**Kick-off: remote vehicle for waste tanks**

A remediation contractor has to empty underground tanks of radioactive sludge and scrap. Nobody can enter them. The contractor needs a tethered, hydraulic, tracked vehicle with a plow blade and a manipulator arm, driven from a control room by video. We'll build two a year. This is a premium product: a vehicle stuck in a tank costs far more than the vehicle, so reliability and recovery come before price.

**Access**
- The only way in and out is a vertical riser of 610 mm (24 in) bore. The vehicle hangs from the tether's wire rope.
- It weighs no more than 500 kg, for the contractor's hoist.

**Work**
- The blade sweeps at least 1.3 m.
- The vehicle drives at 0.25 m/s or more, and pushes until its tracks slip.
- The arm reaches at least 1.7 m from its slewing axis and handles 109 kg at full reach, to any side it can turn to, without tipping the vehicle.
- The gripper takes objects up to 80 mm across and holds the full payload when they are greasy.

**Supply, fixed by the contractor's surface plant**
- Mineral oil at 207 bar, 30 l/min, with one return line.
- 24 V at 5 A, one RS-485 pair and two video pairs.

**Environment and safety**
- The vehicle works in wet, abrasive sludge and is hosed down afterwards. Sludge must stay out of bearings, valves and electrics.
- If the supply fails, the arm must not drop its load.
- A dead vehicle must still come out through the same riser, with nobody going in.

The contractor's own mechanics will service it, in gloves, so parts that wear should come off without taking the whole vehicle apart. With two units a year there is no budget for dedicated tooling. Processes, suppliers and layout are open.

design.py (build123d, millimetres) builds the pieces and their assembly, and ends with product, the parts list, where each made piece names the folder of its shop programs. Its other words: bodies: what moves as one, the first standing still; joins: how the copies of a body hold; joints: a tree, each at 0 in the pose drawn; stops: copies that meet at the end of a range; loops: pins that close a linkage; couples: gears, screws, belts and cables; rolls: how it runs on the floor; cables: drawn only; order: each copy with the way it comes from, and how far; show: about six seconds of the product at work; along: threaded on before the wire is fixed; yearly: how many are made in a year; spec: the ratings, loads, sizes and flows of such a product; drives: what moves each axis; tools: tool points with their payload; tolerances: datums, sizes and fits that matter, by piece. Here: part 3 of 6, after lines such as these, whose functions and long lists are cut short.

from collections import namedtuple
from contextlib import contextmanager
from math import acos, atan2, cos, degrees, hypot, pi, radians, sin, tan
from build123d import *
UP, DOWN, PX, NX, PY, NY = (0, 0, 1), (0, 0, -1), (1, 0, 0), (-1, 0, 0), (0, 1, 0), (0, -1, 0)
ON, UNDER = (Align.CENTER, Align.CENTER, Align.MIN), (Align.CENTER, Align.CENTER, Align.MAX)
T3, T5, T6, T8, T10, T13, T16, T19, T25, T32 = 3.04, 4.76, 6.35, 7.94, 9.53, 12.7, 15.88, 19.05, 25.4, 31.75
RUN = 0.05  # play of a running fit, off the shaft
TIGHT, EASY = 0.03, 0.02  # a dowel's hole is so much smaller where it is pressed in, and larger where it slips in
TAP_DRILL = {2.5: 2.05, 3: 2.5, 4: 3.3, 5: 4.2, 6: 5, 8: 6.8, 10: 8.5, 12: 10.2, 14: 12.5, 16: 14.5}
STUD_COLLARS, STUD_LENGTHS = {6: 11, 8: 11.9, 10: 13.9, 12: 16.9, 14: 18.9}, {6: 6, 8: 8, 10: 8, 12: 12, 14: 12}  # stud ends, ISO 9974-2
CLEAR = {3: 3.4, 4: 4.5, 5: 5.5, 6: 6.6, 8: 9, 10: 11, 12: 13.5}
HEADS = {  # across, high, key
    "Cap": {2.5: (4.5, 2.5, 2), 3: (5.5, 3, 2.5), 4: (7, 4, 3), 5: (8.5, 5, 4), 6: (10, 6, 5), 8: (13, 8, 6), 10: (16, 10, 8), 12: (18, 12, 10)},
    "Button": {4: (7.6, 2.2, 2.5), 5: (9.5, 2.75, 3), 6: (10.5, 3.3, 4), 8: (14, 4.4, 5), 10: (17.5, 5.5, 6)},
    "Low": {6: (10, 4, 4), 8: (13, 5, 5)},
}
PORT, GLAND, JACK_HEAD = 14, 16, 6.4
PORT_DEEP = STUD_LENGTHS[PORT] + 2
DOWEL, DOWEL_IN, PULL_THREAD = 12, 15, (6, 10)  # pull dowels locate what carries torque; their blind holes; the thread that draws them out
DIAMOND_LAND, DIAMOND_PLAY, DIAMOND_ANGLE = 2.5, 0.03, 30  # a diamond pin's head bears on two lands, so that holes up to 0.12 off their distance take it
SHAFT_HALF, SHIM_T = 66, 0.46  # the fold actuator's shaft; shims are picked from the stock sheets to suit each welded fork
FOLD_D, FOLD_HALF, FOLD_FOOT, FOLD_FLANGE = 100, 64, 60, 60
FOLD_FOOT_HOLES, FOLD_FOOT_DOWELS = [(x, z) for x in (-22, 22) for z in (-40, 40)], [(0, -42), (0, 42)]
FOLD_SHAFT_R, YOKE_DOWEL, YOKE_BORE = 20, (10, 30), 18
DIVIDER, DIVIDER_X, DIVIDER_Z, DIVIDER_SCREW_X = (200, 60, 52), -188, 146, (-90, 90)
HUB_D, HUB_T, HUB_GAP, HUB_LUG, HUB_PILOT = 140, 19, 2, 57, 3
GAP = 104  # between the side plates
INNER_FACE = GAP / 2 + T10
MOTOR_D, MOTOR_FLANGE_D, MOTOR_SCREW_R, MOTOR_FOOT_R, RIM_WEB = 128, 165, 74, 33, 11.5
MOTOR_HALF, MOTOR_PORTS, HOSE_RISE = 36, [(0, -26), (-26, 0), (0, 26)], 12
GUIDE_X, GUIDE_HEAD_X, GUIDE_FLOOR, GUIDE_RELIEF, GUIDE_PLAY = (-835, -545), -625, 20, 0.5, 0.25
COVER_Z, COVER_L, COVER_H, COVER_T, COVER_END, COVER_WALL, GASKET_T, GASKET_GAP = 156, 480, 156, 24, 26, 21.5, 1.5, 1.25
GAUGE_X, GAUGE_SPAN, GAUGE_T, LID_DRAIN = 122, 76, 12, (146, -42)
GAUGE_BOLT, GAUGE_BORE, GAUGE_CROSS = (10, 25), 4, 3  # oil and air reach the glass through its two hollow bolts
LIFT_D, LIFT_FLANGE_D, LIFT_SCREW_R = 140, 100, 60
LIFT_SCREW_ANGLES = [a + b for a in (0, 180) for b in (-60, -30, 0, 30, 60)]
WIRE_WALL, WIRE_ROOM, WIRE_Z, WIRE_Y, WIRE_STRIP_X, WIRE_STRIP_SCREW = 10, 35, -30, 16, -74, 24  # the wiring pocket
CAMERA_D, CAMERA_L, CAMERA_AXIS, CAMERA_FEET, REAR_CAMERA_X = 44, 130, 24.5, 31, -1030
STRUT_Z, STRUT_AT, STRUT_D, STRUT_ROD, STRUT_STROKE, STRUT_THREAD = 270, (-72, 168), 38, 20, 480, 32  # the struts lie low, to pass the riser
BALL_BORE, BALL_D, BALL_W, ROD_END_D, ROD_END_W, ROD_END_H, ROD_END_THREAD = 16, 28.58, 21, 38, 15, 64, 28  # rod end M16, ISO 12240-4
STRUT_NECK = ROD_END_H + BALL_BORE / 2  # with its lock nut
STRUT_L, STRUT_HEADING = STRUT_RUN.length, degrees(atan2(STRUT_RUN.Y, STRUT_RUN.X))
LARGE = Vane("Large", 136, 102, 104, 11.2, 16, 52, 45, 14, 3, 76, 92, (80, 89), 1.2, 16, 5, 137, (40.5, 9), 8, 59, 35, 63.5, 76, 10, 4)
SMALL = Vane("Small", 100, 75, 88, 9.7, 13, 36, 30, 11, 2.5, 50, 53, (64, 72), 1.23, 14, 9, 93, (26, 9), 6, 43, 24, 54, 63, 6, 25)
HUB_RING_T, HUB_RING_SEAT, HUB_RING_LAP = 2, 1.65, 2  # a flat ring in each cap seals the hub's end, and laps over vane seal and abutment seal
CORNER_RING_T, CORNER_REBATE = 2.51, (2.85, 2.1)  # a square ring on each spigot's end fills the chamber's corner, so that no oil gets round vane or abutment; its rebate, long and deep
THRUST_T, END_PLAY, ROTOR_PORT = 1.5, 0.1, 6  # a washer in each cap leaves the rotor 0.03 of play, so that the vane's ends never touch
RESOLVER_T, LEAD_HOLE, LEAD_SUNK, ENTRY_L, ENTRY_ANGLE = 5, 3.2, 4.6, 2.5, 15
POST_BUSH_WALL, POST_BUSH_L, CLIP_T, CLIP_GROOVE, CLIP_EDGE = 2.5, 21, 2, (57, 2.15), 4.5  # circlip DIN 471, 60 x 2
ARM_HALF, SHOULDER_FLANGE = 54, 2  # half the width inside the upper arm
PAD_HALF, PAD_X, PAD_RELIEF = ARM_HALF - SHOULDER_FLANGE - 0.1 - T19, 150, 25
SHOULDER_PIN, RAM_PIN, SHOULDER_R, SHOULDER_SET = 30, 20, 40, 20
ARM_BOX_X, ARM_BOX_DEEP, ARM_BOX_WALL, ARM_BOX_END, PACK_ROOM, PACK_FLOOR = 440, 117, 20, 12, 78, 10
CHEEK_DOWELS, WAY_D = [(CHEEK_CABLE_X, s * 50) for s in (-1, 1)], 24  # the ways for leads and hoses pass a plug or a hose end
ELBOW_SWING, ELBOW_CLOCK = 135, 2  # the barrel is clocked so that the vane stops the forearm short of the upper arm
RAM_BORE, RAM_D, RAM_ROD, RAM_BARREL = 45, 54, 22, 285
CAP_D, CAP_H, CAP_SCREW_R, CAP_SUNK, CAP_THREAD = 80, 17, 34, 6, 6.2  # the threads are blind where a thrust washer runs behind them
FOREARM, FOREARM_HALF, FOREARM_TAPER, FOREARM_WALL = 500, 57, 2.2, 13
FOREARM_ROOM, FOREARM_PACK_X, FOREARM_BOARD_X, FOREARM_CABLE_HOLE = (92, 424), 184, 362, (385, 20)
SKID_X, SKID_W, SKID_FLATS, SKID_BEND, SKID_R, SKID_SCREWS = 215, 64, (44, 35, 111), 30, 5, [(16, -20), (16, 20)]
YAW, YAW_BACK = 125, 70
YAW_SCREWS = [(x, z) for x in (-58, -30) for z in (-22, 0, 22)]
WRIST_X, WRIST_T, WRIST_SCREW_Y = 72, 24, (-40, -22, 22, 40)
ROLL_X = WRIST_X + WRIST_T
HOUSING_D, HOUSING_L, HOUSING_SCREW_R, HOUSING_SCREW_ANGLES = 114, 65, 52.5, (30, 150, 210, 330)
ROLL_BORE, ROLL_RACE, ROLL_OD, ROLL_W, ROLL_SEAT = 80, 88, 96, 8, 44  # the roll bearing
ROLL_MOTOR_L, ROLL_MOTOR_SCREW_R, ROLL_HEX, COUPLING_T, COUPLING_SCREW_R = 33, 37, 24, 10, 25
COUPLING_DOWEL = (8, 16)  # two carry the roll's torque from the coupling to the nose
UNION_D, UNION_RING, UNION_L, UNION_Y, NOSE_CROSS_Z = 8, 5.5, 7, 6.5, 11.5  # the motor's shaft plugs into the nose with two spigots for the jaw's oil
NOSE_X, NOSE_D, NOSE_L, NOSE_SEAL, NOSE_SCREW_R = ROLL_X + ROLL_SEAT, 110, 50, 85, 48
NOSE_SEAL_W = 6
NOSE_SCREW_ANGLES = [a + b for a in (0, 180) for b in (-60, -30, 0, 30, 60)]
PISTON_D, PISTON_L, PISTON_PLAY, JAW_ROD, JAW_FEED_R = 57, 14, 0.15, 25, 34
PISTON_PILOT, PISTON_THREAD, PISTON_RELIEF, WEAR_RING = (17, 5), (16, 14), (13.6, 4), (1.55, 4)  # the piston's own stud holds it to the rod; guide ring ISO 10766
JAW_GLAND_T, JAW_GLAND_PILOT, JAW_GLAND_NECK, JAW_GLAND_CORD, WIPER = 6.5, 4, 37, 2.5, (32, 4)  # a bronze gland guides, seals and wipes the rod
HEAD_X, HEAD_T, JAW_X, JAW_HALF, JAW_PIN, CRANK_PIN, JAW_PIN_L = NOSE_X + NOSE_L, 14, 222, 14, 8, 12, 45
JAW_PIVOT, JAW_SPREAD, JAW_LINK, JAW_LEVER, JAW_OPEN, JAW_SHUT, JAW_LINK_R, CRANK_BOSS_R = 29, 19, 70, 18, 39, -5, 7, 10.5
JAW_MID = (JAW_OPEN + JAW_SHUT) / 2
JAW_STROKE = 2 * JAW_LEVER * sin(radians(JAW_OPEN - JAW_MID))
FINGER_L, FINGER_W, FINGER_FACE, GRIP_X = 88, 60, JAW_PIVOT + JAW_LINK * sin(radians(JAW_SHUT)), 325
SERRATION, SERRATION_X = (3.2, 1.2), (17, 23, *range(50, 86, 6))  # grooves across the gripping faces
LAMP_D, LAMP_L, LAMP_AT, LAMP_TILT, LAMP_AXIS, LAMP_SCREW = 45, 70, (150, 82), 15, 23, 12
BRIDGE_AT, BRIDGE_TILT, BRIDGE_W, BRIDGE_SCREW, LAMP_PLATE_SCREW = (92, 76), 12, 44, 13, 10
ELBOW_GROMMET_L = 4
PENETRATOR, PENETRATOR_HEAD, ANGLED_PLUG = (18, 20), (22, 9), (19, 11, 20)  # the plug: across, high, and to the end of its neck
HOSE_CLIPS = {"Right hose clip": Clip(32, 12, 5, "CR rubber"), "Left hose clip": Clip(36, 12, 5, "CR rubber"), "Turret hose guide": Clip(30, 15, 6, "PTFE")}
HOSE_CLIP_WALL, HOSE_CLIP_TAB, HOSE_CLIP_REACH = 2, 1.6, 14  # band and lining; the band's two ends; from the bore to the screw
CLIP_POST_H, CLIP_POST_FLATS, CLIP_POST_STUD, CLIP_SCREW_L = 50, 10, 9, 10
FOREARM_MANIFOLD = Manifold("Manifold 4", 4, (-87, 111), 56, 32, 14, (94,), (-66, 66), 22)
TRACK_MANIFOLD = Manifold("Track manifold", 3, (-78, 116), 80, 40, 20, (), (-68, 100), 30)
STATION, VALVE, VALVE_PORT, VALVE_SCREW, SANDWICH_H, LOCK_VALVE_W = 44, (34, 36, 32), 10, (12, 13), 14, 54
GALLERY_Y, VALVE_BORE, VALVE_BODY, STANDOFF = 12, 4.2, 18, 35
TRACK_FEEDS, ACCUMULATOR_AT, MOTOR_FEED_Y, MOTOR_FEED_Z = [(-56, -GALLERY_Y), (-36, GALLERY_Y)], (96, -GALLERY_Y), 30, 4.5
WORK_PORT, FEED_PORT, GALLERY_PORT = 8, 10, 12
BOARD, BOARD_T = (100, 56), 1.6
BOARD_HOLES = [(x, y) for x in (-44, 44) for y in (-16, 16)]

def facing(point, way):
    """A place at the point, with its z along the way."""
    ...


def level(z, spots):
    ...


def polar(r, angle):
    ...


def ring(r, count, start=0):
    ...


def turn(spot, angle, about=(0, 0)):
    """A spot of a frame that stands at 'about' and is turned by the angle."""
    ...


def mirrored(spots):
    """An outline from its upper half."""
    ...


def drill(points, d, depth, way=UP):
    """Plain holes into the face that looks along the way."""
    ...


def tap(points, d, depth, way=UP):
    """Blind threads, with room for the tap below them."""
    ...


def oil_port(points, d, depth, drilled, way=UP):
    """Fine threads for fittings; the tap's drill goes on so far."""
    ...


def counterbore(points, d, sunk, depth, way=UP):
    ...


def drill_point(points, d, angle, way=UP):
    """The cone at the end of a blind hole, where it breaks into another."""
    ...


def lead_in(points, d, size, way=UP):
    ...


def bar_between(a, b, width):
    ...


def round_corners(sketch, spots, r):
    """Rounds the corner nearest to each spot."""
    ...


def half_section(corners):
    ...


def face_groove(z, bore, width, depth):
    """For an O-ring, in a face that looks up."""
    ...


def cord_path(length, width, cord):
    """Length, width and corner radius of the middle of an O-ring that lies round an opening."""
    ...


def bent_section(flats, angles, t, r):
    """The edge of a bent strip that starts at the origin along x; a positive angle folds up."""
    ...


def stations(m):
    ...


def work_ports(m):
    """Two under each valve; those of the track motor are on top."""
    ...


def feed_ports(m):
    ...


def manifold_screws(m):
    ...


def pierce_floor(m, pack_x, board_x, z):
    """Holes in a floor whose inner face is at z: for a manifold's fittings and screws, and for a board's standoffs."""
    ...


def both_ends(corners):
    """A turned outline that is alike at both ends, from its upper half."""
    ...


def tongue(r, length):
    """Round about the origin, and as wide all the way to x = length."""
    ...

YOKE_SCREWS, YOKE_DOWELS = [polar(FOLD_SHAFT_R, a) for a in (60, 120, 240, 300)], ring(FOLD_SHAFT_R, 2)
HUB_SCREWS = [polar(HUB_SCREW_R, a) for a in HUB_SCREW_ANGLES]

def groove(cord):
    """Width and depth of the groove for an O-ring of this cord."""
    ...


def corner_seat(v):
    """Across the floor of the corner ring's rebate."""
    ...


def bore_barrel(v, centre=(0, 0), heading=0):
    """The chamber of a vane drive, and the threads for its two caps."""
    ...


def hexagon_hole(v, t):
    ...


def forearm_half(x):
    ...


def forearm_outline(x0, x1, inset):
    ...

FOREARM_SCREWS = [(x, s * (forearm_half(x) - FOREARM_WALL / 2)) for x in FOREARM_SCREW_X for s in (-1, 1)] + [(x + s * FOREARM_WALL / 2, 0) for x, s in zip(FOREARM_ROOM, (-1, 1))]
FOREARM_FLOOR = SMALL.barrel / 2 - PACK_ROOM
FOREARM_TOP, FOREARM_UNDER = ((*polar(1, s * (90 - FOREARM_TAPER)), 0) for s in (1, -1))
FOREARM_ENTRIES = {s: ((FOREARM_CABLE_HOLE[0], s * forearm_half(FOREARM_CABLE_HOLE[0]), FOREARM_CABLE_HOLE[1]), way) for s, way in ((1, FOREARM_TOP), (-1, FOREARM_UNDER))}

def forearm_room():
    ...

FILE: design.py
def make_forearm():
    """One piece with the barrels of elbow and wrist pitch; z points to its cover."""
    half = SMALL.barrel / 2
    with BuildPart() as forearm:
        with BuildSketch() as outline:
            Polygon(*forearm_outline(0, FOREARM, 0), align=None)
            Circle(LARGE.outside / 2)
            with Locations((FOREARM, 0)):
                Circle(SMALL.outside / 2)
            round_corners(outline, [(x, s * forearm_half(x)) for x in (35, FOREARM - 27) for s in (-1, 1)], 30)
        extrude(amount=half, both=True)
        Cylinder(LARGE.outside / 2, LARGE.barrel)
        extrude(Pos(0, 0, FOREARM_FLOOR) * forearm_room(), PACK_ROOM, dir=UP, mode=Mode.SUBTRACT)
        bore_barrel(LARGE, heading=-ELBOW_CLOCK)
        bore_barrel(SMALL, (FOREARM, 0), 180)
        tap(level(half, FOREARM_SCREWS), 5, 11.5)
        pierce_floor(FOREARM_MANIFOLD, FOREARM_PACK_X, FOREARM_BOARD_X, FOREARM_FLOOR)
        for (point, way), d in zip(FOREARM_ENTRIES.values(), (PENETRATOR[0], GLAND)):  # the wrist's leads above, the supply's socket below
            drill([point], d, FOREARM_WALL + 1, way)
        tap([(SKID_X + x, -forearm_half(SKID_X + x), z) for x, z in SKID_SCREWS], 5, 8, FOREARM_UNDER)
    return forearm.part


def make_forearm_cover(gasket=False):
    thickness = GASKET_T if gasket else T5
    with BuildPart() as cover:
        with BuildSketch() as outline:
            Polygon(*forearm_outline(FOREARM_ROOM[0] - FOREARM_WALL, FOREARM_ROOM[1] + FOREARM_WALL, 0), align=None)
            fillet(outline.vertices(), 5)
        extrude(amount=thickness)
        if gasket:
            extrude(forearm_room(), thickness, dir=UP, mode=Mode.SUBTRACT)
        drill(level(thickness, FOREARM_SCREWS), CLEAR[5], thickness)
    return cover.part


def make_hose_skid():
    with BuildPart() as skid:
        extrude(Plane.XZ * bent_section(SKID_FLATS, [SKID_BEND, -SKID_BEND], T3, SKID_R), SKID_W / 2, dir=PY, both=True)
        drill(level(T3, SKID_SCREWS), CLEAR[5], T3)
    return skid.part


def make_pitch_cheek():
    r = SMALL.outside / 2
    with BuildPart() as cheek:
        with BuildSketch() as outline:
            corners = mirrored([(YAW - 17, SMALL.barrel / 2 - 6)])
            Polygon(polar(r, 84), polar(r, -84), *corners[::-1], align=None)
            Circle(r)
            round_corners(outline, corners, 6)
        extrude(amount=T10)
        hexagon_hole(SMALL, T10)
        drill([(YAW + x, z, T10) for x, z in YAW_SCREWS], CLEAR[8], T10)
        tap(level(T10, ring(CAP_SCREW_R, 3)), 4, CAP_THREAD)
    return cheek.part


def make_yaw_block():
    with BuildPart() as block:
        with BuildSketch() as outline:
            Circle(SMALL.shoulder)
            Rectangle(YAW_BACK, 2 * SMALL.shoulder, align=(Align.MAX, Align.CENTER))
        extrude(amount=SMALL.barrel / 2, both=True)
        bore_barrel(SMALL, heading=180)
        for s in (-1, 1):
            tap([(x, s * SMALL.shoulder, z) for x, z in YAW_SCREWS], 8, 13, (0, s, 0))
    return block.part


def make_yaw_plate():
    with BuildPart() as plate:
        extrude(tongue(SMALL.outside / 2, ROLL_X), T10)
        hexagon_hole(SMALL, T10)
        drill([(WRIST_X + WRIST_T / 2, y, T10) for y in WRIST_SCREW_Y], CLEAR[8], T10)
        tap(level(T10, ring(CAP_SCREW_R, 3)), 4, CAP_THREAD)
    return plate.part


# ---------------------------------------------------------------- wrist and hand; turned pieces have z forward and y up

HOUSING_SCREWS = [polar(HOUSING_SCREW_R, a) for a in HOUSING_SCREW_ANGLES]
NOSE_SCREWS = [polar(NOSE_SCREW_R, a) for a in NOSE_SCREW_ANGLES]
ROLL_MOTOR_SCREWS, ROLL_MOTOR_PORTS = ring(ROLL_MOTOR_SCREW_R, 4), ring(ROLL_MOTOR_SCREW_R, 4, 45)
COUPLING_DOWELS = ring(COUPLING_SCREW_R, 2)

def make_wrist_block():
    half = SMALL.shoulder
    with BuildPart() as block:
        Box(2 * half, 2 * half, WRIST_T, align=ON)
        drill([(0, 0, 0)], SMALL.journal + 1, WRIST_T, DOWN)
        drill([(0, 0, 0)], SMALL.recess, RESOLVER_T + 2, DOWN)
        counterbore(level(0, HOUSING_SCREWS), 5, 5.5, WRIST_T, DOWN)
        counterbore(level(0, ROLL_MOTOR_SCREWS), 6, 6.5, WRIST_T, DOWN)
        drill(level(0, ROLL_MOTOR_PORTS), 14, WRIST_T, DOWN)  # for the hoses of roll and jaw
        for s in (-1, 1):
            tap([(x, s * half, WRIST_T / 2) for x in WRIST_SCREW_Y], 8, 13, (0, s, 0))
            tap([(s * half, y, WRIST_T / 2) for y in (-LAMP_PLATE_SCREW, LAMP_PLATE_SCREW)], 6, 11, (s, 0, 0))
    return block.part


SEAT_END, NOSE_SEAL_Z = ROLL_SEAT + ROLL_W, HOUSING_L - NOSE_SEAL_W
HOUSING = [(ROLL_OD / 2, 0, 1), (HOUSING_D / 2, 0, 1), (HOUSING_D / 2, HOUSING_L, 1.5), (NOSE_SEAL / 2 + 5, HOUSING_L, 0.5), (NOSE_SEAL / 2 + 5, NOSE_SEAL_Z),
           (ROLL_OD / 2 - 3, NOSE_SEAL_Z), (ROLL_OD / 2 - 3, SEAT_END), (ROLL_OD / 2, SEAT_END)]


def make_wrist_housing():
    with BuildPart() as housing:
        revolve(half_section(HOUSING), Axis.Z)
        tap(level(0, HOUSING_SCREWS), 5, 14, DOWN)
    return housing.part


NOSE_FLOOR, NOSE_FLANGE = NOSE_L - JAW_GLAND_T - PISTON_L - JAW_STROKE, HOUSING_L - ROLL_SEAT + 1
NOSE = [(0, 0), (ROLL_BORE / 2, 0, 0.5), (ROLL_BORE / 2, ROLL_W), (NOSE_SEAL / 2, ROLL_W), (NOSE_SEAL / 2, NOSE_FLANGE), (NOSE_D / 2, NOSE_FLANGE, 1), (NOSE_D / 2, NOSE_L, 0.5),
        (PISTON_D / 2, NOSE_L, 1), (PISTON_D / 2, NOSE_FLOOR), (0, NOSE_FLOOR)]
UNIONS = [(0, s * UNION_Y) for s in (-1, 1)]  # to open, and to close
HEAD_RING = 74  # bore of the O-ring under the jaw head


def make_nose():
    """Turns with the hand, and is the cylinder of the jaw."""
    with BuildPart() as nose:
        revolve(half_section(NOSE), Axis.Z)
        tap(level(NOSE_L, NOSE_SCREWS), 6, 14)
        tap(level(0, ring(COUPLING_SCREW_R, 4, 45)), 5, 10, DOWN)
        drill(level(0, COUPLING_DOWELS), COUPLING_DOWEL[0] - TIGHT, COUPLING_DOWEL[1] / 2 + 1, DOWN)
        for spot, depth in zip(UNIONS, (NOSE_FLOOR, NOSE_CROSS_Z - 1)):
            drill(level(0, [spot]), UNION_D, depth, DOWN)
        drill(level(0, UNIONS[1:]), UNION_D - 0.2, NOSE_CROSS_Z - 0.4, DOWN)
        drill_point(level(NOSE_CROSS_Z - 0.4, UNIONS[1:]), UNION_D - 0.2, 140, DOWN)
        lead_in(level(0, UNIONS), UNION_D, 0.8, DOWN)
        # Oil to the rod's side
        drill([(0, NOSE_SEAL / 2, NOSE_CROSS_Z)], TAP_DRILL[5], NOSE_SEAL / 2 - UNION_Y, PY)
        drill_point([(0, UNION_Y, NOSE_CROSS_Z)], TAP_DRILL[5], 118, PY)
        drill([(0, NOSE_SEAL / 2, NOSE_CROSS_Z)], 5, 7.5, PY)
        drill([(0, JAW_FEED_R, NOSE_L)], 4, NOSE_L - NOSE_CROSS_Z)
        with BuildSketch(Plane.XY.offset(NOSE_L)):
            SlotCenterPoint((0, JAW_FEED_R - 6), (0, JAW_FEED_R), 4)
        extrude(amount=-JAW_GLAND_T, mode=Mode.SUBTRACT)
        face_groove(NOSE_L, HEAD_RING, *groove(3))
    return nose.part


COUPLING = [(ROLL_HEX / 2 - 0.25, 0), (NOSE_SEAL / 2, 0, 0.5), (NOSE_SEAL / 2, COUPLING_T), (ROLL_HEX / 2 - 0.25, COUPLING_T)]


def make_roll_coupling():
    """Clamps the roll bearing to the nose, and takes the motor's hexagon"""
    with BuildPart() as coupling:
        revolve(half_section(COUPLING), Axis.Z)
        with BuildSketch():
            RegularPolygon(ROLL_HEX / 2, 6, major_radius=False)
        extrude(amount=COUPLING_T, mode=Mode.SUBTRACT)
        counterbore(level(0, ring(COUPLING_SCREW_R, 4, 45)), 5, 5.5, COUPLING_T, DOWN)
        drill(level(0, COUPLING_DOWELS), COUPLING_DOWEL[0] + EASY, COUPLING_T, DOWN)
    return coupling.part


def round_groove(r, root, z, width):
    """The corners of a groove in a turned outline that rises along r."""
    return [(r, z - width / 2), (root, z - width / 2), (root, z + width / 2), (r, z + width / 2)]


PISTON_R, PILOT_TOP = (PISTON_D - PISTON_PLAY) / 2, PISTON_L + PISTON_PILOT[1]
WEAR_RING_Z, PISTON_RING_Z, STUD_END = 4, 10, PILOT_TOP + PISTON_RELIEF[1] + PISTON_THREAD[1]
PISTON = [(0, 1), (JAW_ROD / 2, 1), (JAW_ROD / 2, 0), (PISTON_R, 0, 0.5), *round_groove(PISTON_R, PISTON_D / 2 - WEAR_RING[0], WEAR_RING_Z, WEAR_RING[1]),
          *round_groove(PISTON_R, PISTON_D / 2 - groove(3)[1], PISTON_RING_Z, groove(3)[0]), (PISTON_R, PISTON_L, 0.5), ((PISTON_PILOT[0] - RUN) / 2, PISTON_L),
          ((PISTON_PILOT[0] - RUN) / 2, PILOT_TOP, 0.5), (PISTON_RELIEF[0] / 2, PILOT_TOP), (PISTON_RELIEF[0] / 2, PILOT_TOP + PISTON_RELIEF[1]),
          (PISTON_THREAD[0] / 2, PILOT_TOP + PISTON_RELIEF[1]), (PISTON_THREAD[0] / 2, STUD_END, 1), (0, STUD_END)]


def make_jaw_piston():
    """No hole goes through it; a pin spanner draws it tight, with thread locker."""
    with BuildPart() as piston:
        revolve(half_section(PISTON), Axis.Z)
        drill(level(0, ring(19, 2)), 5, 5, DOWN)
    return piston.part


LEVER = polar(JAW_LEVER, JAW_OPEN - JAW_MID - 90)  # from a crank's pivot to its pin in the T-head
TEE_X, TEE_R, TEE_BACK, TEE_FRONT = JAW_X + LEVER[0] - HEAD_X, JAW_PIVOT - CRANK_BOSS_R, 10, 15
TEE_SLOT = JAW_PIVOT - JAW_LEVER - 0.1  # as near to the axis as a pin comes
ROD_PILOT_Z, ROD_THREAD = PISTON_PILOT[1] + 0.5 - JAW_GLAND_T, STUD_END - PILOT_TOP + 2
JAW_ROD_OUTLINE = [(0, ROD_PILOT_Z), (PISTON_PILOT[0] / 2, ROD_PILOT_Z), (PISTON_PILOT[0] / 2, -JAW_GLAND_T, 0.5), ((JAW_ROD - RUN) / 2, -JAW_GLAND_T, 1),
                   ((JAW_ROD - RUN) / 2, TEE_X - TEE_BACK), (TEE_R, TEE_X - TEE_BACK), (TEE_R, TEE_X + TEE_FRONT, 0.5), (0, TEE_X + TEE_FRONT)]


def make_jaw_rod():
    with BuildPart() as rod:
        revolve(half_section(JAW_ROD_OUTLINE), Axis.Z)
        Box(2 * JAW_HALF, 4 * TEE_R, 4 * TEE_X, mode=Mode.INTERSECT)
        with BuildSketch(Plane.YZ):
            with Locations(*[(s * (TEE_SLOT + TEE_R / 2), TEE_X) for s in (-1, 1)]):
                SlotCenterToCenter(TEE_R, CRANK_PIN + 0.1)
        extrude(amount=JAW_HALF, both=True, mode=Mode.SUBTRACT)
        tap([(0, 0, ROD_PILOT_Z)], PISTON_THREAD[0], ROD_THREAD, DOWN)
    return rod.part


EAR = (JAW_PIVOT - 10, NOSE_D / 2)
ROD_SEAL_ID, ROD_SEAL_OD, ROD_SEAL_H, ROD_SEAL_GROOVE = JAW_ROD, 33, 5, 6
GLAND_NECK_R, GLAND_RING, GLAND_RING_Z = (JAW_GLAND_NECK + TIGHT) / 2, JAW_GLAND_NECK - 2 * groove(JAW_GLAND_CORD)[1], 5
JAW_GLAND = [(ROD_SEAL_OD / 2, -JAW_GLAND_T, 0.5), (PISTON_D / 2 - 2, -JAW_GLAND_T), (PISTON_D / 2 - 2, -JAW_GLAND_PILOT), ((PISTON_D - RUN) / 2, -JAW_GLAND_PILOT, 0.5), ((PISTON_D - RUN) / 2, 0),
             (GLAND_NECK_R, 0), *round_groove(GLAND_NECK_R, GLAND_RING / 2, GLAND_RING_Z, groove(JAW_GLAND_CORD)[0]), (GLAND_NECK_R, HEAD_T, 0.5),
             (WIPER[0] / 2, HEAD_T, 0.3), (WIPER[0] / 2, HEAD_T - WIPER[1]), (JAW_ROD / 2, HEAD_T - WIPER[1]), (JAW_ROD / 2, ROD_SEAL_GROOVE - JAW_GLAND_T), (ROD_SEAL_OD / 2, ROD_SEAL_GROOVE - JAW_GLAND_T)]


def make_jaw_gland():
    """Its neck is pressed into the head, and its flange centres the head on the nose's bore."""
    with BuildPart() as gland:
        revolve(half_section(JAW_GLAND), Axis.Z)
    return gland.part


def make_jaw_head():
    reach = JAW_X - HEAD_X
    with BuildPart() as head:
        Cylinder(NOSE_D / 2, HEAD_T, align=ON)
        with Locations(*[(0, s * sum(EAR) / 2, 0) for s in (-1, 1)]):
            Box(2 * JAW_HALF, EAR[1] - EAR[0], reach + 10, align=ON)
        Cylinder(NOSE_D / 2, 2 * reach, align=ON, mode=Mode.INTERSECT)
        drill([(0, 0, 0)], JAW_GLAND_NECK, HEAD_T, DOWN)
        lead_in([(0, 0, 0)], JAW_GLAND_NECK, 1, DOWN)
        counterbore(level(HEAD_T, NOSE_SCREWS), 6, 6.5, HEAD_T)
        for y, d in ((JAW_PIVOT, CRANK_PIN), (JAW_PIVOT + JAW_SPREAD, JAW_PIN)):
            drill([(JAW_HALF, s * y, reach) for s in (-1, 1)], d + 0.1, 2 * JAW_HALF, PX)
    return head.part


LINK_PINS = [(0, 0), (JAW_LINK, 0)]
CRANK_PINS = [(0, 0), polar(JAW_LEVER, -JAW_MID - 90)]  # the two that take the piston's force


def make_jaw_crank():
    with BuildPart() as crank:
        with BuildSketch():
            Polygon(*CRANK_PINS, LINK_PINS[1], align=None)
            offset(amount=JAW_LINK_R)
            bar_between(*CRANK_PINS, 2 * CRANK_BOSS_R)
        extrude(amount=T8)
        drill(level(T8, CRANK_PINS), CRANK_PIN - 0.02, T8)
        drill(level(T8, LINK_PINS[1:]), JAW_PIN - 0.02, T8)
    return crank.part


def make_jaw_link():
    with BuildPart() as link:
        with BuildSketch():
            SlotCenterPoint((JAW_LINK / 2, 0), (JAW_LINK, 0), 2 * JAW_LINK_R)
        extrude(amount=T8)
        drill(level(T8, LINK_PINS), JAW_PIN - 0.02, T8)
    return link.part


def make_finger():
    """x forward and y away from the grip, from the pin of its crank."""
    face, top, vee = -FINGER_FACE, JAW_SPREAD + 8, 36
    grip = [(12, face), (vee - 9, face), (vee, face + 7), (vee + 9, face), (FINGER_L, face), (FINGER_L, face + 5)]
    with BuildPart() as finger:
        with BuildSketch() as pad:
            Polygon(*grip, (FINGER_L - 16, face + 11), (12, face + 11), align=None)
            round_corners(pad, [(vee, face + 7)], 7)
        extrude(amount=FINGER_W / 2, both=True)
        with BuildSketch() as rib:
            heel = [(10, top), (-8, top), (-8, -8)]
            Polygon(*grip, (FINGER_L - 16, face + 11), *heel, align=None)
            round_corners(rib, heel, 7)
            round_corners(rib, [(vee, face + 7), (FINGER_L - 16, face + 11)], 7)
        extrude(amount=JAW_HALF, both=True)
        drill([(0, y, JAW_HALF) for y in (0, JAW_SPREAD)], JAW_PIN + 0.1, 2 * JAW_HALF)
        with Locations(*[(x, face, 0) for x in SERRATION_X]):
            Box(SERRATION[0], 2 * SERRATION[1], FINGER_W, mode=Mode.SUBTRACT)
    return finger.part


LAMP_SCREWS = [turn((s * LAMP_SCREW, 0), -LAMP_TILT, LAMP_AT) for s in (-1, 1)]
BRIDGE_SCREWS = [turn((s * BRIDGE_SCREW, 0), -BRIDGE_TILT, BRIDGE_AT) for s in (-1, 1)]
LAMP_PLATE_FEET = [(WRIST_X + WRIST_T / 2, s * LAMP_PLATE_SCREW) for s in (-1, 1)]


def make_lamp_plate():
    with BuildPart() as plate:
        with BuildSketch() as outline:
            Polygon((WRIST_X + 1, -20), (ROLL_X - 1, -20), (ROLL_X - 1, 45), (LAMP_AT[0] + 22, LAMP_AT[1] - 14), (LAMP_AT[0] + 26, LAMP_AT[1] + 8),
                    (LAMP_AT[0] - 16, LAMP_AT[1] + 13), (WRIST_X - 4, BRIDGE_AT[1] + 16), (WRIST_X + 1, 60), align=None)
            fillet(outline.vertices(), 4)
        extrude(amount=T3)
        drill(level(T3, LAMP_PLATE_FEET), CLEAR[6], T3)
        drill(level(T3, LAMP_SCREWS + BRIDGE_SCREWS), CLEAR[5], T3)
    return plate.part


def make_camera_bridge():
    with BuildPart() as bridge:
        Box(BRIDGE_W, 2 * SMALL.shoulder, T10)
        drill([(0, s * CAMERA_FEET, T10 / 2) for s in (-1, 1)], 5, T10)
        for s in (-1, 1):
            tap([(x, s * SMALL.shoulder, 0) for x in (-BRIDGE_SCREW, BRIDGE_SCREW)], 5, 11, (0, s, 0))
    return bridge.part


# ---------------------------------------------------------------- valve packs


def valve_screws(xs):
    return [(x + s * VALVE_SCREW[0], s * VALVE_SCREW[1]) for x in xs for s in (-1, 1)]


# The track motor's two lines cross under the galleries, and come up beside its valve
MOTOR_FEEDS = [(stations(TRACK_MANIFOLD)[0] - s * VALVE_PORT, s * MOTOR_FEED_Y) for s in (1, -1)]


def make_manifold(m):
    """Pressure (at -y) and return run along it; each valve feeds two ports in its underside."""
    x0, x1 = m.ends
    with BuildPart() as manifold:
        with Locations(((x0 + x1) / 2, 0, 0)):
            Box(x1 - x0, m.width, m.high, align=ON)
        for x, way in zip(m.ends, (NX, PX)):
            oil_port([(x, s * GALLERY_Y, m.gallery) for s in (-1, 1)], GALLERY_PORT, STUD_LENGTHS[GALLERY_PORT] + 2, x1 - x0, way)
        drill([(x, s * VALVE_PORT, m.high) for x in stations(m) for s in (-1, 1)], VALVE_BORE, m.high - m.gallery)
        drill(level(m.high, work_ports(m)), VALVE_BORE, m.high)
        oil_port(level(0, work_ports(m)), WORK_PORT, STUD_LENGTHS[WORK_PORT] + 1.5, STUD_LENGTHS[WORK_PORT] + 4, DOWN)
        tap(level(m.high, valve_screws(stations(m))), 4, 9)
        tap(level(0, manifold_screws(m)), 6, 12, DOWN)
        if m is TRACK_MANIFOLD:
            oil_port(level(0, TRACK_FEEDS), PORT, PORT_DEEP, m.gallery, DOWN)
            oil_port([(*ACCUMULATOR_AT, m.high)], PORT, PORT_DEEP, m.high - m.gallery)
            oil_port(level(m.high, MOTOR_FEEDS), FEED_PORT, STUD_LENGTHS[FEED_PORT] + 1.5, STUD_LENGTHS[FEED_PORT] + 4)
            for s, (x, y) in zip((1, -1), MOTOR_FEEDS):
                drill([(x, 0, m.high), (x, y, m.high)], VALVE_BORE, m.high - MOTOR_FEED_Z)
                drill([(x, s * m.width / 2, MOTOR_FEED_Z)], VALVE_BORE, m.width / 2 + 1, (0, s, 0))
                drill([(x, s * m.width / 2, MOTOR_FEED_Z)], 5, 7.5, (0, s, 0))
        else:
            oil_port(level(0, feed_ports(m)), FEED_PORT, STUD_LENGTHS[FEED_PORT] + 1.5, m.gallery, DOWN)
    return manifold.part


def make_driver_board():
    with BuildPart() as board:
        with BuildSketch():
            RectangleRounded(*BOARD, 3)
        extrude(amount=BOARD_T)
        drill(level(BOARD_T, BOARD_HOLES), 3.2, BOARD_T)
    return board.part


# ---------------------------------------------------------------- bought parts


def make_screw(kind, d, length):
    across, high, key = HEADS[kind][d]
    crown = [(across / 2, 0.15 * high), (0.42 * across, 0.55 * high), (0.21 * across, high)] if kind == "Button" else [(across / 2, high, 0.08 * d)]
    with BuildPart() as screw:
        revolve(half_section([(0, -length), (d / 2, -length, min(0.6, 0.12 * d)), (d / 2, 0), (across / 2, 0), *crown, (0, high)]), Axis.Z)
        with BuildSketch(Plane.XY.offset(high)):
            RegularPolygon(key / 2, 6, major_radius=False)
        extrude(amount=-0.55 * high, mode=Mode.SUBTRACT)
    return screw.part


def make_hexagon_bolt(d, length):
    with BuildPart() as bolt:
        with BuildSketch():
            RegularPolygon(8, 6, major_radius=False)
        extrude(amount=JACK_HEAD)
        Cylinder(d / 2, length, align=UNDER)
    return bolt.part


def make_set_screw(d, length):
    with BuildPart() as screw:
        revolve(half_section([(0, -length), (d / 2, -length, 0.6), (d / 2, 0), (0, 0)]), Axis.Z)
        with BuildSketch():
            RegularPolygon(d / 4, 6, major_radius=False)
        extrude(amount=-d / 2, mode=Mode.SUBTRACT)
    return screw.part


def make_thin_nut(d, across):
    with BuildPart() as nut:
        with BuildSketch():
            RegularPolygon(across / 2, 6, major_radius=False)
            Circle(d / 2, mode=Mode.SUBTRACT)
        extrude(amount=d / 2)
    return nut.part


def make_dowel(d, length):
    with BuildPart() as dowel:
        revolve(half_section([(0, 0), (d / 2, 0, d / 10), (d / 2, length, d / 10), (0, length)]), Axis.Z)
    return dowel.part


PULL_DOWELS = {"Yoke dowel": YOKE_DOWEL, "Foot dowel": (DOWEL, 45), "Block dowel": (DOWEL, 40), "Cheek dowel": (DOWEL, 36), "Plate dowel": (DOWEL, 24)}


def make_pull_dowel(name):
    """Its threaded end lies at z = 0."""
    d, length = PULL_DOWELS[name]
    with BuildPart() as dowel:
        revolve(half_section([(0, -length), (d / 2, -length, d / 10), (d / 2, 0, 0.5), (0, 0)]), Axis.Z)
        tap([(0, 0, 0)], *PULL_THREAD)
    return dowel.part


# The dowel that each is paired with, and the length of its round shank
DIAMOND_PINS = {"Foot diamond pin": ("Foot dowel", GUIDE_FLOOR), "Block diamond pin": ("Block dowel", T25)}


def diamond_pin_outline(name):
    dowel, shank = DIAMOND_PINS[name]
    d, length = PULL_DOWELS[dowel]
    head = (d - DIAMOND_PLAY) / 2
    return [(0, -length), (head, -length, d / 10), (head, -shank), (d / 2, -shank), (d / 2, 0, 0.5), (0, 0)]


def make_diamond_pin(name):
    """Its threaded end lies at z = 0; its head is relieved along x, toward the round dowel"""
    dowel, shank = DIAMOND_PINS[name]
    d, length = PULL_DOWELS[dowel]
    tip = ((d - DIAMOND_PLAY) ** 2 - DIAMOND_LAND**2) ** 0.5 / 2 + DIAMOND_LAND / 2 / tan(radians(DIAMOND_ANGLE))
    waist = tip * tan(radians(DIAMOND_ANGLE))
    with BuildPart() as pin:
        revolve(half_section(diamond_pin_outline(name)), Axis.Z)
        with BuildSketch(Plane.XY.offset(-length)):
            Circle(d)
            Polygon((waist, 0), (0, tip), (-waist, 0), (0, -tip), align=None, mode=Mode.SUBTRACT)
        extrude(amount=length - shank, mode=Mode.SUBTRACT)
        tap([(0, 0, 0)], *PULL_THREAD)
    return pin.part


NIPPLE_STUD = 5.5


def make_grease_nipple():
    with BuildPart() as nipple:
        with BuildSketch():
            RegularPolygon(3.5, 6, major_radius=False)
        extrude(amount=3)
        revolve(half_section([(0, -NIPPLE_STUD), (3, -NIPPLE_STUD, 0.5), (3, 3), (2.2, 4.5), (2.2, 6), (3.25, 7.5), (3.25, 8.5), (2, 10.5), (0, 10.5)]), Axis.Z)
    return nipple.part


def make_ring(bore, outside, width):
    """A bush, a seal, or one ring of a bearing or resolver."""
    with BuildPart() as part:
        Cylinder(outside / 2, width, align=ON)
        Cylinder(bore / 2, width, align=ON, mode=Mode.SUBTRACT)
    return part.part


def make_flanged_bush(bore, outside, length, flange):
    wall = (outside - bore) / 2
    with BuildPart() as bush:
        revolve(half_section([(bore / 2, wall - length), (outside / 2, wall - length, 0.5), (outside / 2, 0), (flange / 2, 0), (flange / 2, wall), (bore / 2, wall)]), Axis.Z)
    return bush.part


def make_o_ring(bore, cord):
    with BuildPart() as o_ring:
        Torus((bore + cord) / 2, cord / 2)
    return o_ring.part


def make_lid_ring(length, width, cord):
    """A round O-ring, drawn as it lies in its groove."""
    x, y, r = cord_path(length, width, cord)
    with BuildSketch() as path:
        RectangleRounded(x, y, r)
    with BuildPart() as o_ring:
        with BuildSketch(Plane.XZ):
            with Locations((x / 2, 0)):
                Circle(cord / 2)
        sweep(path=path.wire())
    return o_ring.part


def make_wear_ring():
    """Cut from strip, and sprung into its groove."""
    thick, wide = WEAR_RING
    with BuildPart() as band:
        with BuildSketch():
            Circle((PISTON_D - TIGHT) / 2)
            Circle(PISTON_D / 2 - thick, mode=Mode.SUBTRACT)
            Rectangle(PISTON_D, 2, align=(Align.MIN, Align.CENTER), mode=Mode.SUBTRACT)
        extrude(amount=wide / 2 - RUN, both=True)
    return band.part


def make_rod_seal():
    r, w = ROD_SEAL_ID / 2, (ROD_SEAL_OD - ROD_SEAL_ID) / 2
    m = r + w / 2
    with BuildPart() as seal:
        with BuildSketch(Plane.XZ):
            with BuildLine():  # heel, outer lip, the open U, inner lip; the flanks stand back behind the lips
                Polyline((m, 0.55 * ROD_SEAL_H), (m - 0.2 * w, ROD_SEAL_H), (r + 0.12 * w, ROD_SEAL_H), (r, 0.82 * ROD_SEAL_H), (r + 0.05 * w, 0.4 * ROD_SEAL_H), (r + 0.02 * w, 0.06 * ROD_SEAL_H), (r + 0.07 * w, 0),
                         (r + 0.93 * w, 0), (r + 0.98 * w, 0.06 * ROD_SEAL_H), (r + 0.95 * w, 0.4 * ROD_SEAL_H), (r + w, 0.82 * ROD_SEAL_H), (r + 0.88 * w, ROD_SEAL_H), (m + 0.2 * w, ROD_SEAL_H), (m, 0.55 * ROD_SEAL_H))
            make_face()
            fillet(vertices().sort_by(lambda v: abs(v.X - m) + abs(v.Z - 0.55 * ROD_SEAL_H))[0], 0.1 * w)
        revolve(axis=Axis.Z)
    return seal.part


def make_resolver(v, stator):
    gap = (v.journal + v.recess) / 2
    return make_ring(gap + 0.3, v.recess - RUN, RESOLVER_T) if stator else make_ring(v.journal, gap - 0.3, RESOLVER_T)


def make_hub_ring(v):
    return make_ring(v.journal, v.hub + 2 * HUB_RING_LAP, HUB_RING_T)


def make_corner_ring(v):
    """Drawn stretched onto its cap; squeezed by the bore, it fills the rebate's length."""
    return make_ring(corner_seat(v), corner_seat(v) + 2 * CORNER_RING_T, CORNER_RING_T)


def make_circlip():
    inner, back, lug, gap, wide = CLIP_GROOVE[0] / 2, 5.8, 7.4, 6.3, 5
    with BuildPart() as clip:
        with BuildSketch():
            with Locations((0, 0.2 * back)):
                Circle(inner + 0.8 * back)
            with Locations((0, -0.6 * inner)):
                Rectangle(gap + 2 * wide, inner, align=(Align.CENTER, Align.MAX))
            Circle(inner + lug, mode=Mode.INTERSECT)
            Circle(inner, mode=Mode.SUBTRACT)
            Rectangle(gap, 2 * inner, align=(Align.CENTER, Align.MAX), mode=Mode.SUBTRACT)
            with Locations(*[(s * (gap + wide) / 2, 3 - inner - lug) for s in (-1, 1)]):
                Circle(1.25, mode=Mode.SUBTRACT)
        extrude(amount=CLIP_T)
    return clip.part


def make_wheel_motor_shaft():
    with BuildPart() as shaft:
        revolve(half_section(both_ends([(25, MOTOR_HALF + 0.1), (45, MOTOR_HALF + 0.1), (45, GAP / 2, 0.5), (0, GAP / 2)])), Axis.Z)
        for s in (-1, 1):
            drill(level(s * GAP / 2, ring(MOTOR_FOOT_R, 4, 45)), 8, 14, (0, 0, s))
        drill(level(GAP / 2, MOTOR_PORTS), PORT, 14)
    return shaft.part


MOTOR_FLANGE_Z = T19 / 2 + RIM_WEB


def make_wheel_motor_case():
    with BuildPart() as case:
        revolve(half_section([(25 + RUN, -MOTOR_HALF), (MOTOR_D / 2, -MOTOR_HALF, 1), (MOTOR_D / 2, MOTOR_FLANGE_Z), (MOTOR_FLANGE_D / 2, MOTOR_FLANGE_Z),
                              (MOTOR_FLANGE_D / 2, MOTOR_HALF, 1), (25 + RUN, MOTOR_HALF)]), Axis.Z)
        drill(level(MOTOR_HALF, ring(MOTOR_SCREW_R, 5)), 8, MOTOR_HALF - MOTOR_FLANGE_Z)
    return case.part


def make_fold_actuator_case():
    """Its foot looks along x."""
    with BuildPart() as case:
        Cylinder(FOLD_D / 2, 2 * FOLD_HALF)
        chamfer(case.edges().filter_by(GeomType.CIRCLE), 3)
        Box(FOLD_FOOT, 70, 110, align=(Align.MIN, Align.CENTER, Align.CENTER))
        Cylinder(FOLD_FLANGE / 2 + RUN, 2 * FOLD_HALF, mode=Mode.SUBTRACT)
        drill([(FOLD_FOOT, y, z) for y, z in FOLD_FOOT_HOLES], 10, 20, PX)
        drill([(FOLD_FOOT, y, z) for y, z in FOLD_FOOT_DOWELS], DOWEL + EASY, DOWEL_IN + 2, PX)
    return case.part


def make_fold_actuator_shaft():
    with BuildPart() as shaft:
        Cylinder(FOLD_FLANGE / 2, 2 * SHAFT_HALF)
        chamfer(shaft.edges().filter_by(GeomType.CIRCLE), 1)
        for s in (-1, 1):
            drill(level(s * SHAFT_HALF, YOKE_SCREWS), 8, 18, (0, 0, s))
            drill(level(s * SHAFT_HALF, YOKE_DOWELS), YOKE_DOWEL[0] + EASY, 12, (0, 0, s))
    return shaft.part


LIFT_OUT = INNER_FACE + HUB_GAP + HUB_PILOT  # its flange, from the middle of the track unit


def make_lift_actuator_case():
    """z is outward."""
    with BuildPart() as case:
        Cylinder(LIFT_D / 2, GAP)
        drill([(0, 0, -GAP / 2)], LIFT_FLANGE_D + 2 * RUN, 30, DOWN)
        drill([(*polar(LIFT_SCREW_R, a), GAP / 2) for a in LIFT_SCREW_ANGLES], 8, 18)
    return case.part


def make_lift_actuator_flange():
    with BuildPart() as flange:
        with Locations((0, 0, -LIFT_OUT)):
            Cylinder(LIFT_FLANGE_D / 2, LIFT_OUT - GAP / 2 + 30 - RUN, align=ON)
        drill(level(-LIFT_OUT, HUB_SCREWS), 8, 18, DOWN)
    return flange.part


STRUT_BARREL, STRUT_ROD_L = STRUT_L - 2 * STRUT_NECK - 22, STRUT_STROKE + 142


def make_strut_barrel():
    """z runs from its rear end to the rod."""
    r = STRUT_D / 2
    with BuildPart() as barrel:
        revolve(half_section([(0, -STRUT_THREAD), (BALL_BORE / 2, -STRUT_THREAD, 1), (BALL_BORE / 2, 0), (12, 0), (r, 28), (r, STRUT_BARREL - 24), (13, STRUT_BARREL), (0, STRUT_BARREL)]), Axis.Z)
        drill([(0, 0, STRUT_BARREL)], STRUT_ROD + 2 * RUN, STRUT_ROD_L - 22)
    return barrel.part


def make_strut_rod():
    with BuildPart() as rod:
        revolve(half_section([(0, -STRUT_ROD_L), (STRUT_ROD / 2, -STRUT_ROD_L), (STRUT_ROD / 2, 0), (BALL_BORE / 2, 0), (BALL_BORE / 2, STRUT_THREAD, 1), (0, STRUT_THREAD)]), Axis.Z)
    return rod.part


def make_rod_end_body():
    """The shank points along x."""
    with BuildPart() as body:
        Cylinder(ROD_END_D / 2, ROD_END_W)
        fillet(body.edges().filter_by(GeomType.CIRCLE), 2)
        shank = half_section([(0, 15), (ROD_END_W / 2 - 0.5, 15), (11, 30), (11, ROD_END_H), (0, ROD_END_H)])
        with Locations(facing((0, 0, 0), PX)):
            add(revolve(shank, Axis.Z, mode=Mode.PRIVATE))
        drill([(ROD_END_H, 0, 0)], BALL_BORE, ROD_END_THREAD, PX)
        Sphere(BALL_D / 2 + 0.03, mode=Mode.SUBTRACT)
    return body.part


def make_rod_end_ball():
    with BuildPart() as ball:
        Sphere(BALL_D / 2)
        Box(BALL_D + 1, BALL_D + 1, BALL_W, mode=Mode.INTERSECT)
        Cylinder(BALL_BORE / 2, BALL_W, mode=Mode.SUBTRACT)
    return ball.part


RAM_DEEP, RAM_ROD_L = RAM_BARREL - 22, 296


def make_ram_barrel():
    """z runs from its pin to the rod."""
    with BuildPart() as barrel:
        revolve(half_section([(0, 12), (RAM_D / 2, 12, 4), (RAM_D / 2, RAM_BARREL, 3), (0, RAM_BARREL)]), Axis.Z)
        Cylinder(18, 2 * ARM_HALF - 0.4, rotation=(90, 0, 0))
        drill([(0, ARM_HALF, 0)], RAM_PIN, 2 * ARM_HALF, PY)
        drill([(0, 0, RAM_BARREL)], RAM_ROD + 2 * RUN, RAM_DEEP + 1)
    return barrel.part


def make_ram_rod():
    with BuildPart() as rod:
        Cylinder(RAM_ROD / 2, RAM_ROD_L, align=UNDER)
        Cylinder(17, 2 * PAD_HALF - 0.4, rotation=(90, 0, 0))
        drill([(0, PAD_HALF, 0)], RAM_PIN, 2 * PAD_HALF, PY)
    return rod.part


def make_roll_motor_case():
    with BuildPart() as case:
        bore = SMALL.journal / 2 + RUN
        revolve(half_section([(bore, 0), (ROLL_OD / 2 - RUN, 0), (ROLL_OD / 2 - RUN, ROLL_SEAT, 0.5), (ROLL_OD / 2 - 3, ROLL_SEAT), (ROLL_OD / 2 - 3, ROLL_MOTOR_L), (bore, ROLL_MOTOR_L)]), Axis.Z)
        with Locations((0, 0, ROLL_MOTOR_L / 2)):
            Cylinder(26 + RUN, 20 + RUN, mode=Mode.SUBTRACT)
        drill(level(0, ROLL_MOTOR_SCREWS), 6, 15, DOWN)
    return case.part

def make_roll_motor_shaft():
    with BuildPart() as shaft:
        with Locations((0, 0, 1 - WRIST_T)):
            Cylinder((SMALL.journal - RUN) / 2, WRIST_T - 1 + ROLL_SEAT - COUPLING_T, align=ON)
        with BuildSketch():
            RegularPolygon((ROLL_HEX - RUN) / 2, 6, major_radius=False)
        extrude(amount=ROLL_SEAT - 0.5)
        r, groove_at = (UNION_D - RUN) / 2, ROLL_SEAT + UNION_L / 2
        spigot = half_section([(0, 0), (r, 0), (r, groove_at - 1), (UNION_D / 2 - 1.2, groove_at - 1), (UNION_D / 2 - 1.2, groove_at + 1), (r, groove_at + 1),
                               (r, ROLL_SEAT + UNION_L, 0.5), (0, ROLL_SEAT + UNION_L)])
        with Locations(*UNIONS):
            add(revolve(spigot, Axis.Z, mode=Mode.PRIVATE))
        drill(level(ROLL_SEAT + UNION_L, UNIONS), 3, 20)
        with Locations((0, 0, ROLL_MOTOR_L / 2)):
            Cylinder(26, 20)
    return shaft.part


def make_servo_valve():
    length, width, high = VALVE
    with BuildPart() as valve:
        Box(length, width, VALVE_BODY, align=ON)
        Cylinder(12.5, high, align=ON)
        drill(level(VALVE_BODY, valve_screws([0])), CLEAR[4], VALVE_BODY)
    return valve.part


def make_sandwich_valve(width=VALVE[1]):
    with BuildPart() as valve:
        Box(VALVE[0], width, SANDWICH_H, align=ON)
        drill(level(SANDWICH_H, valve_screws([0])), CLEAR[4], SANDWICH_H)
    return valve.part


def make_standoff():
    with BuildPart() as standoff:
        with BuildSketch():
            RegularPolygon(2.75, 6, major_radius=False)
        extrude(amount=STANDOFF)
        Cylinder(1.5, 6, align=UNDER)
        drill([(0, 0, STANDOFF)], 3, 8)
    return standoff.part


def make_clip_post():
    with BuildPart() as post:
        with BuildSketch():
            RegularPolygon(CLIP_POST_FLATS / 2, 6, major_radius=False)
        extrude(amount=CLIP_POST_H)
        Cylinder(3, CLIP_POST_STUD, align=UNDER)
        drill([(0, 0, CLIP_POST_H)], 6, CLIP_SCREW_L)
    return post.part


def clip_middle(c):
    """y and z of its bore, from its screw."""
    return c.bore / 2 + HOSE_CLIP_REACH, c.bore / 2 + HOSE_CLIP_WALL


def make_hose_clip(name):
    """Its tab lies on z = 0; the hoses run along x."""
    c = HOSE_CLIPS[name]
    with BuildPart() as clip:
        with BuildSketch(Plane.YZ):
            with Locations(clip_middle(c)):
                Circle(c.bore / 2 + HOSE_CLIP_WALL)
                Circle(c.bore / 2, mode=Mode.SUBTRACT)
        extrude(amount=(c.band + 3) / 2, both=True)
        extrude(Rot(0, 0, 90) * tongue(c.band / 2, clip_middle(c)[0]), HOSE_CLIP_TAB)
        drill([(0, 0, HOSE_CLIP_TAB)], CLEAR[c.screw], HOSE_CLIP_TAB)
    return clip.part


def make_flow_divider():
    with BuildPart() as divider:
        Box(*DIVIDER, align=ON)
        chamfer(divider.edges().filter_by(Axis.X), 3)
        drill([(x, 0, DIVIDER[2]) for x in DIVIDER_SCREW_X], CLEAR[6], DIVIDER[2])
    return divider.part


def make_elbow_grommet():
    """Drawn as it is sold, a little larger than its hole; it is slit, to go round a lead."""
    with BuildPart() as grommet:
        with BuildSketch():
            Circle((WAY_D + 0.3) / 2)
            Circle(WAY_D / 2 - 1.5, mode=Mode.SUBTRACT)
            Rectangle(WAY_D, 0.3, align=(Align.MIN, Align.CENTER), mode=Mode.SUBTRACT)
        extrude(amount=-ELBOW_GROMMET_L)
    return grommet.part


def make_penetrator():
    """Moulded on its leads, and set in its hole with epoxy."""
    (d, length), (across, high) = PENETRATOR, PENETRATOR_HEAD
    with BuildPart() as penetrator:
        revolve(half_section([(0, -length), (d / 2 - RUN, -length, 1), (d / 2 - RUN, 0), (across / 2, 0), (across / 2, high, 1), (0, high)]), Axis.Z)
    return penetrator.part


TERMINAL_STRIP, TERMINAL_STRIP_FOOT = (16.5, 63, 13), 6.4


def make_terminal_strip():
    with BuildPart() as strip:
        Box(*TERMINAL_STRIP, align=ON)
        feet = level(TERMINAL_STRIP[2], [(0, s * WIRE_STRIP_SCREW) for s in (-1, 1)])
        drill(feet, 2.8, TERMINAL_STRIP[2])
        drill(feet, 5, TERMINAL_STRIP[2] - TERMINAL_STRIP_FOOT)
        with Locations((0, 0, TERMINAL_STRIP[2])):
            with GridLocations(10, 8, 2, 8):
                Cylinder(2, 4, align=UNDER, mode=Mode.SUBTRACT)
    return strip.part


def make_accumulator():
    with BuildPart() as vessel:
        with Locations((0, 0, 8)):
            Cylinder(32, 70, align=ON)
        fillet(vessel.edges().filter_by(GeomType.CIRCLE), 22)
        with BuildSketch():
            RegularPolygon(11, 6, major_radius=False)
        extrude(amount=14)
        Cylinder(PORT / 2, FITTING_STUD, align=UNDER)
    return vessel.part


FITTING_H, FITTING_STUD, GLAND_H = 32, STUD_LENGTHS[PORT], 25


def make_hose_fitting():
    with BuildPart() as fitting:
        with BuildSketch():
            RegularPolygon(9.5, 6, major_radius=False)
        extrude(amount=14)
        revolve(half_section([(0, -FITTING_STUD), (PORT / 2, -FITTING_STUD), (PORT / 2, 0), (8.5, 0), (8.5, FITTING_H, 1), (0, FITTING_H)]), Axis.Z)
        drill([(0, 0, FITTING_H)], 7, FITTING_H + FITTING_STUD)
    return fitting.part


# Straight hose ends, with a neck that reaches through a floor or lid: thread, neck, hexagon, and what stands beyond the neck
PortFitting = namedtuple("PortFitting", "thread neck flats end")
PORT_FITTINGS = {"Port fitting M6": PortFitting(ROTOR_PORT, 4, 11, 12), "Port fitting M8": PortFitting(WORK_PORT, 11, 12, 12), "Port fitting M10": PortFitting(FEED_PORT, 11, 14, 14),
                 "Port fitting M12": PortFitting(GALLERY_PORT, 11, 17, 16), "Long fitting M8": PortFitting(WORK_PORT, 21, 12, 20), "Long fitting M14": PortFitting(PORT, 21, 19, 28)}
# Banjo ends are turned into line before their bolts are drawn tight: thread, eye, hose end, its height and its reach
Banjo = namedtuple("Banjo", "thread eye stem rise reach")
BANJOS = {"Motor banjo": Banjo(PORT, 22, 17, T10 + GASKET_GAP + HOSE_RISE, 38), "Arm banjo": Banjo(FEED_PORT, 16, 11, 18, 24), "Rotor banjo": Banjo(ROTOR_PORT, 11, 7, 4.5, 18)}


def make_port_fitting(name):
    f = PORT_FITTINGS[name]
    collar, length = STUD_COLLARS[f.thread], STUD_LENGTHS[f.thread]
    with BuildPart() as fitting:
        revolve(half_section([(0, -length), (f.thread / 2, -length, 0.5), (f.thread / 2, 0), (collar / 2, 0), (collar / 2, f.neck - 0.5), (f.flats / 2 - 1, f.neck - 0.5),
                              (f.flats / 2 - 1, f.neck + f.end, 0.5), (0, f.neck + f.end)]), Axis.Z)
        with BuildSketch(Plane.XY.offset(f.neck)):
            RegularPolygon(f.flats / 2, 6, major_radius=False)
        extrude(amount=f.flats / 2)
        drill([(0, 0, f.neck + f.end)], max(f.thread - 5, 3), f.neck + f.end + length)
    return fitting.part


def make_gallery_plug():
    with BuildPart() as plug:
        revolve(half_section([(0, -12), (GALLERY_PORT / 2, -12, 0.8), (GALLERY_PORT / 2, 0), (8.5, 0), (8.5, 3, 0.5), (0, 3)]), Axis.Z)
        with BuildSketch(Plane.XY.offset(3)):
            RegularPolygon(3, 6, major_radius=False)
        extrude(amount=-7, mode=Mode.SUBTRACT)
    return plug.part


def banjo_top(b):
    return b.rise + b.stem / 2 + 1


def make_banjo(name):
    """Its hose leaves along x."""
    b = BANJOS[name]
    with BuildPart() as banjo:
        Cylinder(b.eye / 2, banjo_top(b), align=ON)
        with Locations(facing((0, 0, b.rise), PX)):
            Cylinder(b.stem / 2, b.reach, align=ON)
        drill([(b.reach, 0, b.rise)], b.thread / 2, b.reach, PX)
        drill([(0, 0, 0)], b.thread + 0.2, banjo_top(b), DOWN)
    return banjo.part


def make_banjo_bolt(name):
    b = BANJOS[name]
    length = banjo_top(b) + STUD_LENGTHS[b.thread]
    with BuildPart() as bolt:
        if b.thread == ROTOR_PORT:  # two stand side by side under a cap, and are turned by a key
            add(make_screw("Low", b.thread, length))
        else:
            with BuildSketch():
                RegularPolygon((b.eye - 3) / 2, 6, major_radius=False)
            extrude(amount=5)
            Cylinder(b.thread / 2, length, align=UNDER)
        drill([(0, 0, -length)], b.thread / 2, length - 4, DOWN)
        drill([(b.thread / 2, 0, b.rise - banjo_top(b))], b.thread / 4, b.thread, PX)
    return bolt.part


def make_cable_gland():
    with BuildPart() as gland:
        with BuildSketch():
            RegularPolygon(9.5, 6, major_radius=False)
        extrude(amount=3.5)
        revolve(half_section([(5, -8), (GLAND / 2, -8), (GLAND / 2, 0), (7.6, 0), (7.6, 5.5), (10.6, 5.5), (10.6, 19), (7.6, GLAND_H), (5, GLAND_H)]), Axis.Z)
        drill([(0, 0, GLAND_H)], 10, GLAND_H)
    return gland.part


def make_socket():
    """With its plug screwed on."""
    with BuildPart() as socket:
        with BuildSketch():
            RegularPolygon(9.5, 6, major_radius=False)
        extrude(amount=4)
        revolve(half_section([(0, -8), (GLAND / 2, -8), (GLAND / 2, 0), (8, 0), (8, 7), (10.5, 7, 0.5), (10.5, 18, 0.5), (8, 18), (7, GLAND_H), (0, GLAND_H)]), Axis.Z)
    return socket.part


def make_forearm_socket():
    """With its low, angled plug on; the lead leaves along -x."""
    across, high, reach = ANGLED_PLUG
    with BuildPart() as socket:
        with BuildSketch():
            RegularPolygon(9.5, 6, major_radius=False)
        extrude(amount=4)
        revolve(half_section([(0, -8), (GLAND / 2, -8), (GLAND / 2, 4), (across / 2, 4), (across / 2, 4 + high, 1), (0, 4 + high)]), Axis.Z)
        with Locations(facing((0, 0, 4 + high / 2), NX)):
            Cylinder(high / 2 - 0.5, reach, align=ON)
    return socket.part


def make_sight_gauge():
    with BuildPart() as gauge:
        with BuildSketch():
            RectangleRounded(22, GAUGE_SPAN + 30, 4)
        extrude(amount=GAUGE_T)
        drill([(0, s * GAUGE_SPAN / 2, GAUGE_T) for s in (-1, 1)], 10.2, GAUGE_T)
        drill([(0, GAUGE_SPAN / 2, GAUGE_T / 2)], GAUGE_BORE, GAUGE_SPAN, PY)
    return gauge.part


def make_gauge_bolt():
    d, length = GAUGE_BOLT
    with BuildPart() as bolt:
        add(make_hexagon_bolt(d, length))
        drill([(0, 0, -length)], GAUGE_BORE, length - (GAUGE_T - GAUGE_BORE) / 2, DOWN)
        drill([(0, d / 2, -GAUGE_T / 2)], GAUGE_CROSS, d, PY)
    return bolt.part


def make_camera():
    """Looks along x; its foot stands on z = 0."""
    r, half = CAMERA_D / 2, CAMERA_L / 2
    with BuildPart() as camera:
        with Locations(facing((0, 0, CAMERA_AXIS), PX)):
            add(revolve(half_section([(0, -half - 14), (7, -half - 14), (7, -half), (r, -half, 3), (r, half - 16), (r + 2, half - 16), (r + 2, half, 1), (r - 5, half), (r - 5, half - 5), (0, half - 5)]), Axis.Z, mode=Mode.PRIVATE))
        Box(BRIDGE_W - 8, 2 * CAMERA_FEET + 14, 5, align=ON)
        Box(BRIDGE_W - 8, 26, 12, align=ON)
        drill([(0, s * CAMERA_FEET, 5) for s in (-1, 1)], CLEAR[5], 5)
    return camera.part


def make_lamp():
    """Shines along x; its pad stands on z = 0."""
    r, half = LAMP_D / 2, LAMP_L / 2
    with BuildPart() as lamp:
        with Locations(facing((0, 0, LAMP_AXIS), PX)):
            add(revolve(half_section([(0, -half), (r - 6, -half, 4), (r - 6, 8), (r, 18), (r, half, 1), (r - 3, half), (r - 3, half - 3), (0, half - 3)]), Axis.Z, mode=Mode.PRIVATE))
        Box(2 * LAMP_SCREW + 12, 12, 14, align=ON)
        drill([(s * LAMP_SCREW, 0, 0) for s in (-1, 1)], 5, 10, DOWN)
    return lamp.part


def make_lamp_glass():
    with BuildPart() as glass:
        Cylinder(LAMP_D / 2 - 3 - RUN, 3, align=ON)
    return glass.part


# ---------------------------------------------------------------- where each copy goes, in the order of assembly

PLACES, BODIES, SCREWS, JOINS, JOINTS, LOOPS, COUPLES, DRIVES, STOPS, CABLES, STEPS = {}, {"frame": []}, {}, [], [], [], [], [], [], [], [[]]
HERE = Location()


def numbers(vector):
    return [round(n, 9) for n in vector]
